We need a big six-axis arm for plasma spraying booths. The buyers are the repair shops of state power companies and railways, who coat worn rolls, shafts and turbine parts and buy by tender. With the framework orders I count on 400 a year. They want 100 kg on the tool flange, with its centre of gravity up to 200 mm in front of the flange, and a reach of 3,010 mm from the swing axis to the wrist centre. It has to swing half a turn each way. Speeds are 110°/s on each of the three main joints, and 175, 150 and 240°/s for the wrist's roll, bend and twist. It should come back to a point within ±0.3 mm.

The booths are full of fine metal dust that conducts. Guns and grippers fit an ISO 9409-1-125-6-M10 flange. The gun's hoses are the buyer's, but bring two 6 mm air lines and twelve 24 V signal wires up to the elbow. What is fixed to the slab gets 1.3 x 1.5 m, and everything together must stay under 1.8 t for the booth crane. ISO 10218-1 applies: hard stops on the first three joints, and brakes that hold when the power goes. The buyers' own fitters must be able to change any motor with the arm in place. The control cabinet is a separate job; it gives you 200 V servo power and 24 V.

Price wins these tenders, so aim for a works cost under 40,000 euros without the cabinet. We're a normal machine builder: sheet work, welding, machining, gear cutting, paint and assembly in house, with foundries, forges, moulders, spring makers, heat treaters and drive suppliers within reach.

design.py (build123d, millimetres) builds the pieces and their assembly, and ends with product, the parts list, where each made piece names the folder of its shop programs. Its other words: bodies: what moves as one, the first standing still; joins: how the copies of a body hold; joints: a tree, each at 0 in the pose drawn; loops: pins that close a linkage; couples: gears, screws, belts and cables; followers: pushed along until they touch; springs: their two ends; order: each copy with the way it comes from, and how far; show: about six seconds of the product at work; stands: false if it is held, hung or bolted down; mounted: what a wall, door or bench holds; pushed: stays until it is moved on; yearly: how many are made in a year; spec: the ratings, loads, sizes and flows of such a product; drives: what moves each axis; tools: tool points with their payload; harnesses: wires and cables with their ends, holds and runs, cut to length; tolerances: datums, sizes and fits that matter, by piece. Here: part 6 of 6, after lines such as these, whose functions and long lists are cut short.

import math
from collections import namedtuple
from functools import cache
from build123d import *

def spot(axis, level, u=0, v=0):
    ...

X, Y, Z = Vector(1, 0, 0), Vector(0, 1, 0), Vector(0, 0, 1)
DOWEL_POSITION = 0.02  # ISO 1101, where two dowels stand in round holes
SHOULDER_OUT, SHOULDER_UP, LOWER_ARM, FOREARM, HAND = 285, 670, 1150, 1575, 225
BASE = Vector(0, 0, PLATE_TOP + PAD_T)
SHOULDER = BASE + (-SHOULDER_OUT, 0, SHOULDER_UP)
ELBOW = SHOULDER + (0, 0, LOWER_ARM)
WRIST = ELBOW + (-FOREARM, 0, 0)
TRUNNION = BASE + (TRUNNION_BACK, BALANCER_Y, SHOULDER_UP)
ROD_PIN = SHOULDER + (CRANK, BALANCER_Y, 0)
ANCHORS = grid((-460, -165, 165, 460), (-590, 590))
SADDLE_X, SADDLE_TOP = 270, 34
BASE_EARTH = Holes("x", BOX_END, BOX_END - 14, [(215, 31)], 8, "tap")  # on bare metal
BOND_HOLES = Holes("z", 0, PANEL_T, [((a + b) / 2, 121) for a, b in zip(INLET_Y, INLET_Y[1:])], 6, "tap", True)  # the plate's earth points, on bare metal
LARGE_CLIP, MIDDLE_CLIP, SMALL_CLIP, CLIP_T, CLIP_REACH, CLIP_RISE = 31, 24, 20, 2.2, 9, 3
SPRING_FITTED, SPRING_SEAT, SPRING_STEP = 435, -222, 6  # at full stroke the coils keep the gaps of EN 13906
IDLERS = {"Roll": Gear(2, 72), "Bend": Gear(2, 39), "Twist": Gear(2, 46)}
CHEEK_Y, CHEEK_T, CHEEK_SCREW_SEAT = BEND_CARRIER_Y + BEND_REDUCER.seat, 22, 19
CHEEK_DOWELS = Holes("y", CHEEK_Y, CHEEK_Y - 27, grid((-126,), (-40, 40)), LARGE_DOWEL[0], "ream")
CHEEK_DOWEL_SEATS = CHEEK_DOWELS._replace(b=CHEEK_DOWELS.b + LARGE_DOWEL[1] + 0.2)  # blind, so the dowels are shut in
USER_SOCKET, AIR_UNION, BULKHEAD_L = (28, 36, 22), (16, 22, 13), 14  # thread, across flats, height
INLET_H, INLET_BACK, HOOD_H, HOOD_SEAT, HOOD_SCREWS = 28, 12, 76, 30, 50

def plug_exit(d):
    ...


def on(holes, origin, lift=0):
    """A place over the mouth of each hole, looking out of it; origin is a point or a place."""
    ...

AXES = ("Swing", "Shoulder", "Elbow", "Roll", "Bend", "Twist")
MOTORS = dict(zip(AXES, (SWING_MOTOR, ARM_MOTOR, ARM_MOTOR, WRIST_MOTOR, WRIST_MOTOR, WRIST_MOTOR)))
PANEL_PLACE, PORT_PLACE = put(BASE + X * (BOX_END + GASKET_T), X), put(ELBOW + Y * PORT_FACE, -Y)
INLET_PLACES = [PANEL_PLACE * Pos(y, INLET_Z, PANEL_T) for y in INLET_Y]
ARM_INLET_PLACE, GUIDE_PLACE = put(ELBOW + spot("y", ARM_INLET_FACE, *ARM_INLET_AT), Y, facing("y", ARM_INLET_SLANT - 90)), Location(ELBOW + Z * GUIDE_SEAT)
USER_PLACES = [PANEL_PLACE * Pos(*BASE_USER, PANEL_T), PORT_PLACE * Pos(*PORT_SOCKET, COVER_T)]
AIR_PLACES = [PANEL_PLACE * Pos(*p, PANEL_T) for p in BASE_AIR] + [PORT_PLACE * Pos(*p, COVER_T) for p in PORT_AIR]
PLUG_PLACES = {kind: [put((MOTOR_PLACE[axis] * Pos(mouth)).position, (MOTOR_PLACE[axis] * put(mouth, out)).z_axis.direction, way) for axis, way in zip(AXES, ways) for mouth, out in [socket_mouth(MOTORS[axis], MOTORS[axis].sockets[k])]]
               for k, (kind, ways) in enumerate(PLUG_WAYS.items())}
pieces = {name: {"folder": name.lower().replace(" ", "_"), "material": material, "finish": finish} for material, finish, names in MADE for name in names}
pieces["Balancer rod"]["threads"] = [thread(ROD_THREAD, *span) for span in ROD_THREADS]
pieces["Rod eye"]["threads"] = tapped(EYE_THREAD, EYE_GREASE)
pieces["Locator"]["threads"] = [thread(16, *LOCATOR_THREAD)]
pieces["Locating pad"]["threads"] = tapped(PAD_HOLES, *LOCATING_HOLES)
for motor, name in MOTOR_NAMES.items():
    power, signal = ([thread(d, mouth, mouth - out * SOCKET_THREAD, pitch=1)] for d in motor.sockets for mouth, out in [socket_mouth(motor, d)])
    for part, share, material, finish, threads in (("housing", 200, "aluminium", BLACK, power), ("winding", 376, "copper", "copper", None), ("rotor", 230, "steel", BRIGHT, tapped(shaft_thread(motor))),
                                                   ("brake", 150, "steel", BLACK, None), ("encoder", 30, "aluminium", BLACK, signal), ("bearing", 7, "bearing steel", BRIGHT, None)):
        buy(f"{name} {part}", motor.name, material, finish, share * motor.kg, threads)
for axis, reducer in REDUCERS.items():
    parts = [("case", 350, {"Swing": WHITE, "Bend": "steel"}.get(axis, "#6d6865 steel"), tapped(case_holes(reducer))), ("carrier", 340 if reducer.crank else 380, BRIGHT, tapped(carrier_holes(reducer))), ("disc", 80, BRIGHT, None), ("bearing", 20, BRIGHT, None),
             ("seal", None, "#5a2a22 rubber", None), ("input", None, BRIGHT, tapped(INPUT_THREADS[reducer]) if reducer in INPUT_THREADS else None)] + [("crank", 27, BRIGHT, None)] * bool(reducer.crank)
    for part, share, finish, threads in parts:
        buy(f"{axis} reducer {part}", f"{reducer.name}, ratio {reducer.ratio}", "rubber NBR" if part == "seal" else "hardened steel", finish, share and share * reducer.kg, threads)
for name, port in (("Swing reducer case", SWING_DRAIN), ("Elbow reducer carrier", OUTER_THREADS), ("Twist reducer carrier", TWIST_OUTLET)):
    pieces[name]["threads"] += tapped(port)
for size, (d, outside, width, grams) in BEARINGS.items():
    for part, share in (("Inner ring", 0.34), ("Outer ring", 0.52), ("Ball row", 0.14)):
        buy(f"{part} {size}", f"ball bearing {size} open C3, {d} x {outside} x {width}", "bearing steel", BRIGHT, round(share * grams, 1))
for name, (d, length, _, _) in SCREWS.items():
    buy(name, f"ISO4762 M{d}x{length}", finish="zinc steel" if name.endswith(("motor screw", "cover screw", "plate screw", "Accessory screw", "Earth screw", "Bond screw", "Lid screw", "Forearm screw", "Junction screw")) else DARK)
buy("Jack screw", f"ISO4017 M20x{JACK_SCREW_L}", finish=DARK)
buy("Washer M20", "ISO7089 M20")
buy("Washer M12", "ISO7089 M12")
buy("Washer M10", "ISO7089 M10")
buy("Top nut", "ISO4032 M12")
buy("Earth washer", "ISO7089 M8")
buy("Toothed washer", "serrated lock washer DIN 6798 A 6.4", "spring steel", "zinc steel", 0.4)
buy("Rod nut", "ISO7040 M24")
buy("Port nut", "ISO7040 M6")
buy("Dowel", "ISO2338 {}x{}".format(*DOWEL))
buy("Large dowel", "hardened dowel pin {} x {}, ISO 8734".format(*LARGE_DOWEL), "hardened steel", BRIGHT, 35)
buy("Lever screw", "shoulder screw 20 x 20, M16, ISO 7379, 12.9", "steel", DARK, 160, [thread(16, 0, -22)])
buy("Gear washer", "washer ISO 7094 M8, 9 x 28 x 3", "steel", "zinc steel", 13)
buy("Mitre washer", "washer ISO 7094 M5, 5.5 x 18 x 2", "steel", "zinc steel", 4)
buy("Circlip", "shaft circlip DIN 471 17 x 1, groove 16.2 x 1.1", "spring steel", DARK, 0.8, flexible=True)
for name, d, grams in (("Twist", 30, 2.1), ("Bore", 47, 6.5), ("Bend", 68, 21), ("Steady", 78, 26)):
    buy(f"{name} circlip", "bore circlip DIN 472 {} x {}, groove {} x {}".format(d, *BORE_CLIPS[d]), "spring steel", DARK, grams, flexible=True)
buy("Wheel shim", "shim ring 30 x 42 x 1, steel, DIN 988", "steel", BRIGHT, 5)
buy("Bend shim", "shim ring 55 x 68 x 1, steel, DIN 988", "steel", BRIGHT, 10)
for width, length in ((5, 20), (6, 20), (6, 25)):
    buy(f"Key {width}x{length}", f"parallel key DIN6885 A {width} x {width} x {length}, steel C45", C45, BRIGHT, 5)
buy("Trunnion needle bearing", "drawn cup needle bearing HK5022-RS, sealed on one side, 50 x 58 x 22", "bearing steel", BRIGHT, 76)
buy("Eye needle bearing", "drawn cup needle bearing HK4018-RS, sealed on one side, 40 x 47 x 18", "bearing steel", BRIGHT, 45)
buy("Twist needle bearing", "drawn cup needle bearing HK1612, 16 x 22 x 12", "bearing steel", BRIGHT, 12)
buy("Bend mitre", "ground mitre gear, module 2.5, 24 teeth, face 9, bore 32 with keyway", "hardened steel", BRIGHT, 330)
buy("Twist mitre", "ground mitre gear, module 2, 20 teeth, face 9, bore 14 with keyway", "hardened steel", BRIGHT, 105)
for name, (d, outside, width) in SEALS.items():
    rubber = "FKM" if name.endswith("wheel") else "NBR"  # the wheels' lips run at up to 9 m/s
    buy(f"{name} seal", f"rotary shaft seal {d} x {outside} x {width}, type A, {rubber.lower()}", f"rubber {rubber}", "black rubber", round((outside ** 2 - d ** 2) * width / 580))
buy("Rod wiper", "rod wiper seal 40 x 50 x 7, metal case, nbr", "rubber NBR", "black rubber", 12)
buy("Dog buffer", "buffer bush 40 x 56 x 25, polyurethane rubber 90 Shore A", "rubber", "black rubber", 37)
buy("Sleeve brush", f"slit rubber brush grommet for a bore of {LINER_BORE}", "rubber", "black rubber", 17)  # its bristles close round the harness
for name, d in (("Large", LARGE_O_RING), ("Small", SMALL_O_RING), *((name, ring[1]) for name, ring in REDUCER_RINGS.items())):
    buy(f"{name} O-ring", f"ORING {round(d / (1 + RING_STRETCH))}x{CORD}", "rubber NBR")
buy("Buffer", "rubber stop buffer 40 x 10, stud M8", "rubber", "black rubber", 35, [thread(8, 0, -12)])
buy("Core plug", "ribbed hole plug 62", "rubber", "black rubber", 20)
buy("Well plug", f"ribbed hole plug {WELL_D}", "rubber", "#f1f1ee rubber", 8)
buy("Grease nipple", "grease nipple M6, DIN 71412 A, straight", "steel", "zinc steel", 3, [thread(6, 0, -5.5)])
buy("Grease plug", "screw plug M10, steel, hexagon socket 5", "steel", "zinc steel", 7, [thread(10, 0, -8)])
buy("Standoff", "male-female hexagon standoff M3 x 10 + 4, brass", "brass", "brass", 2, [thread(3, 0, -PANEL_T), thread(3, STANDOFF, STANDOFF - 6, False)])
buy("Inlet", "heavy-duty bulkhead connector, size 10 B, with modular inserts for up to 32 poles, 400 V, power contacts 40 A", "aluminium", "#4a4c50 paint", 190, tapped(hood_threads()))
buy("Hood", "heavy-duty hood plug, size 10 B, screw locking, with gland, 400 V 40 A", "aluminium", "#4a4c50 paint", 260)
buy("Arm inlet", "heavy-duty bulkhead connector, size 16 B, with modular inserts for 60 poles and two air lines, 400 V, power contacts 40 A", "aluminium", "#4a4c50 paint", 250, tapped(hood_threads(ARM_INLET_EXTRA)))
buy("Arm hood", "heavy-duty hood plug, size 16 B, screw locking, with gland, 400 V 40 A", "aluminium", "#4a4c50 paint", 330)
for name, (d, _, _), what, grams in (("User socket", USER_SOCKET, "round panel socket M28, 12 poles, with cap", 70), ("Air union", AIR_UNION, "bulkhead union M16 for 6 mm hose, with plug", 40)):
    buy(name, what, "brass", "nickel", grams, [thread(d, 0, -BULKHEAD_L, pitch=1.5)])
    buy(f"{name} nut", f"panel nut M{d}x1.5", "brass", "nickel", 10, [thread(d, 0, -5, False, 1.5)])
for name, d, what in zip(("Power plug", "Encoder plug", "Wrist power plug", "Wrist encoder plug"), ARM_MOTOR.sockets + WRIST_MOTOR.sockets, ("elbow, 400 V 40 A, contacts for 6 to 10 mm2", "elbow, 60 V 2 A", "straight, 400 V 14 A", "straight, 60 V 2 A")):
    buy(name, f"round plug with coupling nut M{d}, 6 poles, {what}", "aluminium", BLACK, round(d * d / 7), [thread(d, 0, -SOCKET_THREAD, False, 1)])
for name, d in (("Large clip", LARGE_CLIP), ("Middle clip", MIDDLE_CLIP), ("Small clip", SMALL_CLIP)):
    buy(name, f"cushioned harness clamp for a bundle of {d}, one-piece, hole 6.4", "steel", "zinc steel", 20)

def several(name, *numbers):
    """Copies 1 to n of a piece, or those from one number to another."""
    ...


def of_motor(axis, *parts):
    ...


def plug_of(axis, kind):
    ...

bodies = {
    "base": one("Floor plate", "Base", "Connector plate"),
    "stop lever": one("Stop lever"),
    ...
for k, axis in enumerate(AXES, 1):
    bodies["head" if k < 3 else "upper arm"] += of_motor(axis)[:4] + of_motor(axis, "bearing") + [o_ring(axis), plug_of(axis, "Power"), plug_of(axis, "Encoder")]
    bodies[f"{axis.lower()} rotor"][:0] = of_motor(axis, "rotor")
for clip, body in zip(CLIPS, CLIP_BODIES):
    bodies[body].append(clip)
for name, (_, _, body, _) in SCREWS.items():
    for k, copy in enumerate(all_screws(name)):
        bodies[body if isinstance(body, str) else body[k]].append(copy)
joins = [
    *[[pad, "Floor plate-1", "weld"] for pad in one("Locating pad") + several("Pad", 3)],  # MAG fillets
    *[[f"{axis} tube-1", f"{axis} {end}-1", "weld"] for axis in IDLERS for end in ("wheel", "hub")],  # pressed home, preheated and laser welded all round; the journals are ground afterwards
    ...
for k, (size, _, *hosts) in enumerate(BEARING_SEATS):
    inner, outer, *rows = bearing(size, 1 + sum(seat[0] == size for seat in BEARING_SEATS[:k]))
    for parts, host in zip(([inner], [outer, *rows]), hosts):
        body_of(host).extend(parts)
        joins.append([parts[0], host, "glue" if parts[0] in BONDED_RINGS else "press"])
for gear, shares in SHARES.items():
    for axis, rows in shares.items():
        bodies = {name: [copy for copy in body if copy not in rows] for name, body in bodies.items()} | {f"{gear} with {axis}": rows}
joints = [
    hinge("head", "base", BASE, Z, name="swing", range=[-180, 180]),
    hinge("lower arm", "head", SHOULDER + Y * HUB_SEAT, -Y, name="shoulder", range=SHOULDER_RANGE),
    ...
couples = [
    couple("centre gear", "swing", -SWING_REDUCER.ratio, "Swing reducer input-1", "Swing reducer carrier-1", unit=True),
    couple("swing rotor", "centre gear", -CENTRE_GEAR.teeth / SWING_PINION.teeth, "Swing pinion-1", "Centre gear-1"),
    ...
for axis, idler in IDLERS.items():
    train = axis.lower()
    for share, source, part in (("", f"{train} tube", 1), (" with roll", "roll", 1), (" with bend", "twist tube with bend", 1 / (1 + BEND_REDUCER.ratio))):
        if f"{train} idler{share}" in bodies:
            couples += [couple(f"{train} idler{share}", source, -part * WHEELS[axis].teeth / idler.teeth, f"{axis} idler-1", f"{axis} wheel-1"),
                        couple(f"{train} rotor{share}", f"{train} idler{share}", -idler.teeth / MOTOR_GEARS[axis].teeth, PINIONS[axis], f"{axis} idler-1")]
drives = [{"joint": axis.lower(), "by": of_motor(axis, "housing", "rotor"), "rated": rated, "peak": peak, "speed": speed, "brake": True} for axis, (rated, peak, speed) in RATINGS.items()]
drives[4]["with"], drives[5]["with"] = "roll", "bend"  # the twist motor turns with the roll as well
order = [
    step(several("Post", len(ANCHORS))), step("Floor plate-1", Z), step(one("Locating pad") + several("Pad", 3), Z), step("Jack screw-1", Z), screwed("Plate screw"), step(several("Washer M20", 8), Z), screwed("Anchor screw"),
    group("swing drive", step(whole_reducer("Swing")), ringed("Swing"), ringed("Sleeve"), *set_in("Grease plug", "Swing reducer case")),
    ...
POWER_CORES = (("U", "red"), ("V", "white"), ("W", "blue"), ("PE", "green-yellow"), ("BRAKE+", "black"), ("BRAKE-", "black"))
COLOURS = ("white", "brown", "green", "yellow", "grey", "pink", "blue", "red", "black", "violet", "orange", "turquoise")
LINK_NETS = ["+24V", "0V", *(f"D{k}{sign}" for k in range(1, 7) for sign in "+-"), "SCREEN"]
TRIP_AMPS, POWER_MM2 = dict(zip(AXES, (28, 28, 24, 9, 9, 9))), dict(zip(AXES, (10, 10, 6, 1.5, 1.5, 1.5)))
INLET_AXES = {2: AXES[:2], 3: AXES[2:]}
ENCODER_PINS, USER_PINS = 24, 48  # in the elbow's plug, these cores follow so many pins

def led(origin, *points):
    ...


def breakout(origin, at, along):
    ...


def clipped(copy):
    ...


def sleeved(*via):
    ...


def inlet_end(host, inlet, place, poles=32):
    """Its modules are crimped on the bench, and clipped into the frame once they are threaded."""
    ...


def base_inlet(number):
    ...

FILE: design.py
def motor_ends(axes):
    ends = {}
    for axis in axes:
        for kind, d, series in zip(PLUG_PLACES, MOTORS[axis].sockets, ("M17", "M12") if axis in IDLERS else ("M23", "M17")):
            place, plug = PLUG_PLACES[kind][AXES.index(axis)], plug_of(axis, kind)
            ends[f"{axis} {kind}".lower()] = {"on": of_motor(axis, "housing" if kind == "Power" else "encoder")[0], "drawn": plug, "after": plug, "by": f"{series} 6", "keyed": "lead length and label",
                                              "at": (place * Pos(plug_exit(d))).position, "out": (place.z_axis if axis in IDLERS else place.x_axis).direction}
        if axis not in IDLERS:
            ends[f"{axis.lower()} power"] |= {"amps": 40, "mm2": 10}
    return ends


def user_ends(k):
    """At the base (1) or on the port plate (2)."""
    seats = [("user", f"User socket-{k}", "solder", USER_PLACES[k - 1])] + [(f"air {j}", f"Air union-{2 * k - 2 + j}", "fitting", AIR_PLACES[2 * k - 3 + j]) for j in (1, 2)]
    return {name: {"on": copy, "by": by, "at": (place * Pos(Z=-BULKHEAD_L)).position, "out": -place.z_axis.direction, "pitch": 1.6} for name, copy, by, place in seats}


def power_cores(axis):
    """Net, pin in an inlet, pin at the motor, colour, mm2 and amps of each core."""
    before = 6 * next(axes.index(axis) for axes in INLET_AXES.values() if axis in axes)
    return [(name if name == "PE" else f"{name}{AXES.index(axis) + 1}", before + pin, pin, colour, 0.5 if pin > 4 else POWER_MM2[axis], 1 if pin > 4 else 0 if name == "PE" else TRIP_AMPS[axis])
            for pin, (name, colour) in enumerate(POWER_CORES, 1)]


def power_wires(axis, start, end=None):
    """To the same pins of another plug, or else to the motor."""
    return [[net, f"{start}.{a}", f"{end}.{a}" if end else f"{axis.lower()} power.{b}", f"{mm2} mm2 PTFE flex 600 V {colour}", amps] for net, a, b, colour, mm2, amps in power_cores(axis)[:4]]


def brake_cable(axes, start, end=None):
    cores = [[net, str(a), str(a if end else b), colour, amps] for axis in axes for net, a, b, colour, _, amps in power_cores(axis)[4:]]
    return {"kind": f"{len(cores)}x0.5 PTFE robot cable", "from": start, "to": end or f"{axes[0].lower()} power", "cores": cores}


def user_cable(end):
    return {"kind": "12x0.14 PTFE robot cable", "from": "user", "to": end, "cores": [[f"USER{pin}", str(pin), str(USER_PINS + pin), colour, 0.5] for pin, colour in enumerate(COLOURS, 1)]}


def encoder_cable(axis, start, end):
    k = AXES.index(axis) + 1
    a, b = (ENCODER_PINS + 6 * INLET_AXES[3].index(axis) if name in ("hood", "inlet") else 0 for name in (start, end))
    return {"kind": "6x0.14 screened robot cable", "d": 5.3, "from": start, "to": end,
            "cores": [[net, str(a + pin), str(b + pin), COLOURS[pin - 1] + " 0.25 mm2" * (pin < 3), 0.1 if pin < 3 else 0.02] for pin, net in enumerate(("+5V", "0V", f"D{k}+", f"D{k}-", "BAT", "SCREEN"), 1)]}


def hose(start, end):
    return {"kind": "black PU hose 6x4", "d": 6, "from": start, "to": end}


def floor_cores(inlet):
    return [(net, colour + " 10 mm2" * (mm2 >= 6), amps) for axis in INLET_AXES[inlet] for net, _, _, colour, mm2, amps in power_cores(axis)] + [("PE", "green-yellow 6 mm2", 0)]


def floor_cable(number, kind, d, cores, length, *way):
    hood = INLET_PLACES[number - 1].position + X * (INLET_H + HOOD_H)
    return {"name": f"Controller cable {number}",
            "ends": {"hood": {"on": f"Inlet-{number}", "drawn": f"Hood-{number}", "by": "heavy-duty 32", "amps": 40, "at": hood, "out": X, "keyed": "coding pins"},
                     "cabinet": {"by": "open", "at": (*way[-1], d / 2 + 1), "out": Vector(-1, 1).normalized()}},
            "runs": [["hood", length, *way[:-1], "cabinet"]],
            "cables": [{"kind": kind, "d": d, "from": "hood", "to": "cabinet", "cores": [[net, str(pin), str(pin), colour, amps] for pin, (net, colour, amps) in enumerate(cores, 1)]}]}


LINK_CORES = [(net, colour, 0.16 if k < 2 else 0.02) for k, (net, colour) in enumerate(zip(LINK_NETS, ("red", "black", *COLOURS, "clear")))]
main_harness = {
    "name": "Main", "after": "Guide screw-2",
    "ends": {**{f"inlet {k}": base_inlet(k) for k in INLET_AXES}, **user_ends(1), **motor_ends(INLET_AXES[2]),
             **{f"bond {k + 1}": {"on": f"Bond screw-{k}", "by": "ring M6", "at": place.position, "out": way, "row": -X} for k, (place, way) in enumerate(zip(on(BOND_HOLES, PANEL_PLACE), (-Y, Y)), 1)},
             **{f"J{k}": {"board": "Encoder board-1", "ref": f"J{k}", "keyed": "numbered sleeve"} for k in range(1, 7)},
             "hood": {"on": "Arm inlet-1", "drawn": "Arm hood-1", "by": "heavy-duty 60", "amps": 40, "at": (ARM_INLET_PLACE * Pos(Z=INLET_H + HOOD_H)).position, "out": Y}},
    "holds": {"power": breakout(BASE, (380, -55, 95), -X), "signals": breakout(BASE, (350, 62, 108), (-1, 0.3, 0)), "saddle": {"tie": "Base-1", "at": BASE + (SADDLE_X, 0, SADDLE_TOP + LARGE_CLIP / 2), "along": X},
              "axis": clipped("Large clip-1"), "head": breakout(BASE, (-140, 10, 580), -Z), "leg": clipped("Small clip-1"), "motors": breakout(BASE, (-140, -160, 445), (0, -1, 0.1)),
              **{name: clipped(f"Middle clip-{k}") for k, name in enumerate(("bracket", "arm foot", "arm", "arm top", "guide"), 2)}},
    "runs": [sleeved("inlet 2", 90, "power"), sleeved("inlet 3", 95, "power"), ["bond 2", 155, *led(BASE, (440, -140, 118), (420, -95, 112)), "power"], ["bond 3", 135, *led(BASE, (445, -12, 118), (420, -35, 116)), "power"],
             sleeved("power", 520, *led(BASE, (305, -90, 100), (345, -152, 85), (410, -112, 48), (365, -25, 42)), "saddle"),
             *[[f"J{k}", length, "signals"] for k, length in enumerate((120, 120, 110, 115, 105, 110), 1)], ["user", 120, "signals"], ["air 1", 125, "signals"], ["air 2", 140, "signals"],
             sleeved("signals", 440, *led(BASE, (290, 112, 95), (335, 155, 55), (385, 110, 32), (350, 25, 40)), "saddle"),
             sleeved("saddle", 810, *led(BASE, (100, 0, 30), (12, 0, 65), (0, 0, 200), (0, 0, 450)), "axis"), sleeved("axis", 258, *led(BASE, (-70, 5, 688)), "head"),
             sleeved("head", 180, *led(BASE, (-138, 32, 490)), "leg"), sleeved("leg", 145, "motors"),
             sleeved("motors", 205, *led(BASE, (-168, -240, 495)), "swing power"), sleeved("motors", 250, *led(BASE, (-175, -235, 460), (-255, -240, 485)), "shoulder power"),
             ["motors", 235, *led(BASE, (-128, -215, 500), (-126, -195, 565)), "swing encoder"], ["motors", 265, *led(BASE, (-140, -255, 480), (-180, -275, 550)), "shoulder encoder"],
             sleeved("head", 520, *led(BASE, (-100, 30, 480), (-50, 100, 425), (70, 190, 385)), "bracket"),
             sleeved("bracket", 955, *led(BASE, (92, 425, 368), (-80, 480, 410), (-230, 460, 580), (-300, 435, 790)), "arm foot"), sleeved("arm foot", 320, "arm"),
             sleeved("arm", 362, *led(SHOULDER, (116, 418, 770)), "arm top"), sleeved("arm top", 850, *led(ELBOW, (35, 465, -140), (-35, 565, 0), (-125, 595, 125), (-185, 520, 180)), "guide"), sleeved("guide", 135, "hood")],
    "wires": [*(wire for k, axes in INLET_AXES.items() for axis in axes for wire in power_wires(axis, f"inlet {k}", "hood" if k == 3 else None)),
              *(["PE", f"inlet {k}.{len(floor_cores(k))}", f"bond {k}.1", "6 mm2 PTFE flex 600 V green-yellow"] for k in INLET_AXES)],
    "cables": [*(encoder_cable(axis, f"J{k}", "hood" if axis in INLET_AXES[3] else f"{axis.lower()} encoder") for k, axis in enumerate(AXES, 1)), hose("air 1", "hood"), hose("air 2", "hood"), user_cable("hood"),
               *(brake_cable([axis], "inlet 2") for axis in INLET_AXES[2]), *(brake_cable(axes, "inlet 3", "hood") for axes in (AXES[2:4], AXES[4:]))]}
upper_arm_harness = {
    "name": "Upper arm", "after": "Arm inlet screw-4",
    "ends": {"inlet": inlet_end("Elbow housing-1", "Arm inlet-1", ARM_INLET_PLACE, 60), **user_ends(2), **motor_ends(INLET_AXES[3])},
    "holds": {"box": clipped("Large clip-2"), "passage": breakout(ELBOW, (-180, -85, 128), (0.3, -1, -0.8)), "ports": breakout(ELBOW, (-176, -197, -40), (0, -0.15, -1)), "case": clipped("Middle clip-1"),
              "elbow": breakout(ELBOW, (60, -205, -108), X), "roll": breakout(ELBOW, (-205, -216, -288), (0.6, 1, 0)), "bend": breakout(ELBOW, (-190, -120, -286), Y)},
    "runs": [["inlet", 195, "box"], ["box", 105, "passage"], sleeved("passage", 215, *led(ELBOW, (-172, -128, 70), (-174, -164, 20)), "ports"),
             ["passage", 170, *led(ELBOW, (-192, -124, 80), (-200, -155, 44)), "user"], ["passage", 155, *led(ELBOW, (-155, -134, 80)), "air 1"], ["passage", 200, *led(ELBOW, (-148, -118, 70), (-146, -145, 24)), "air 2"],
             sleeved("ports", 285, *led(ELBOW, (-158, -212, -78), (-100, -208, -106)), "elbow"), sleeved("elbow", 235, *led(ELBOW, (150, -160, -60)), "elbow power"), ["elbow", 120, *led(ELBOW, (105, -190, -90)), "elbow encoder"],
             ["ports", 152, *led(ELBOW, (-182, -222, -80), (-194, -262, -112)), "case"], ["case", 162, *led(ELBOW, (-202, -266, -260)), "roll"], ["roll", 100, "bend"],
             ["roll", 104, "roll power"], ["roll", 310, *led(ELBOW, (-140, -166, -285)), "roll encoder"], ["bend", 115, "bend power"], ["bend", 320, *led(ELBOW, (-140, -30, -285)), "bend encoder"],
             ["bend", 255, *led(ELBOW, (-185, 30, -286)), "twist power"], ["bend", 460, *led(ELBOW, (-190, 50, -286), (-130, 104, -282)), "twist encoder"]],
    "wires": power_wires("Elbow", "inlet"),
    "cables": [*({"kind": "6x1.5 robot cable", "from": "inlet", "to": f"{axis.lower()} power", "cores": [[net, str(a), str(b), colour, amps] for net, a, b, colour, _, amps in power_cores(axis)]} for axis in IDLERS),
               *(encoder_cable(axis, "inlet", f"{axis.lower()} encoder") for axis in INLET_AXES[3]), hose("inlet", "air 1"), hose("inlet", "air 2"), user_cable("inlet"), brake_cable(["Elbow"], "inlet")]}
harnesses = [
    {"name": "Encoder link", "after": "Board screw-4", "ends": {"inlet": base_inlet(1), "J7": {"board": "Encoder board-1", "ref": "J7"}},
     "runs": [["inlet", 350, *led(BASE, (395, -110, 105), (365, -30, 128), (380, 70, 128)), "J7"]],
     "cables": [{"kind": "15x0.25 screened cable", "from": "inlet", "to": "J7", "cores": [[net, str(pin), str(pin), colour, amps] for pin, (net, colour, amps) in enumerate(LINK_CORES, 1)]}]},
    main_harness,
    upper_arm_harness,
    floor_cable(1, "15x0.5 screened cable", 14, LINK_CORES, 515, (715, -205, 125), (893, -440)),
    floor_cable(2, "13x1.5 cable", 24, floor_cores(2), 560, (725, -170, 120), (915, -420)),
    floor_cable(3, "25x1.5 cable", 25, floor_cores(3), 605, (745, -125, 120), (940, -400)),
    {"name": "Earth lead", "ends": {"base": {"on": "Earth screw-1", "by": "ring M8", "at": on(BASE_EARTH, BASE)[0].position, "out": Y, "row": X}, "cabinet": {"by": "open", "at": (500, 800, 4), "out": -Y}},
     "runs": [["base", 625, (495, 400, 105), (500, 640, 92), "cabinet"]], "wires": [["PE", "base.1", "cabinet.1", "6 mm2 green-yellow"]]}]


# The cheek's dowels both carry shear, so both stand in round holes; each piece has its two reamed in one set-up, to close positions.
tolerances = {name: {"datums": [spot("y", CHEEK_Y, CHEEK_DOWELS.points[0][0]), *seats], "features": [{"at": at, "size": "H7", "position": DOWEL_POSITION} for at in seats]}
              for name, holes in (("Bend housing", CHEEK_DOWELS), ("Cheek", CHEEK_DOWEL_SEATS)) for seats in [[spot("y", (holes.a + holes.b) / 2, *p) for p in holes.points]]}

product = {
    "name": "Six-axis spraying and handling robot, 100 kg at 3010 mm",
    "yearly": 400,
    "pieces": pieces,
    "bodies": bodies,
    "joins": joins,
    "joints": joints,
    "couples": couples,
    "loops": [{"between": ["balancer rod", "lower arm"], "at": ROD_PIN, "axis": Y}],
    "followers": [{"joint": "stop lever", "between": ["Stop lever-1", "Dog buffer-1"], "pushed": True}],
    "springs": [{"copy": copy, "from": ["balancer", TRUNNION + X * (SPRING_SEAT + rise)], "to": ["balancer rod", TRUNNION + X * (SPRING_SEAT + SPRING_FITTED - rise)]}
                for copy, rise in (("Balancer spring-1", 0), ("Inner spring-1", SPRING_STEP))],
    "drives": drives,
    "tools": [{"on": "Tool flange-1", "at": WRIST - X * HAND, "payload_kg": 100}],
    "harnesses": harnesses,
    "tolerances": tolerances,
    "order": order,
    "stands": False,
    "mounted": several("Post", len(ANCHORS)),
    "show": [{"move": {"swing": -32, "shoulder": 30, "elbow": 12, "roll": 12, "bend": -68, "twist": -180}, "seconds": 1.4},
             {"move": {"swing": 0, "shoulder": 13, "elbow": -9, "roll": 0, "bend": -66, "twist": 0}, "seconds": 1, "steady": True},
             {"move": {"swing": 32, "shoulder": 30, "elbow": 12, "roll": -12, "bend": -68, "twist": 180}, "seconds": 1, "steady": True},
             {"move": {"swing": -20, "shoulder": 22, "elbow": -8, "roll": 60, "bend": -45, "twist": 0}, "seconds": 1.6},
             {"move": {"swing": 0, "shoulder": 0, "elbow": 0, "roll": 0, "bend": 0, "twist": 0}, "seconds": 1.2}],
    "spec": {"grams": 1130000 + 380000,  # the arm, and the floor plate as estimated from its sizes
             "volts": 200, "mates": [["Tool flange-1", "PCD 125"]]}}
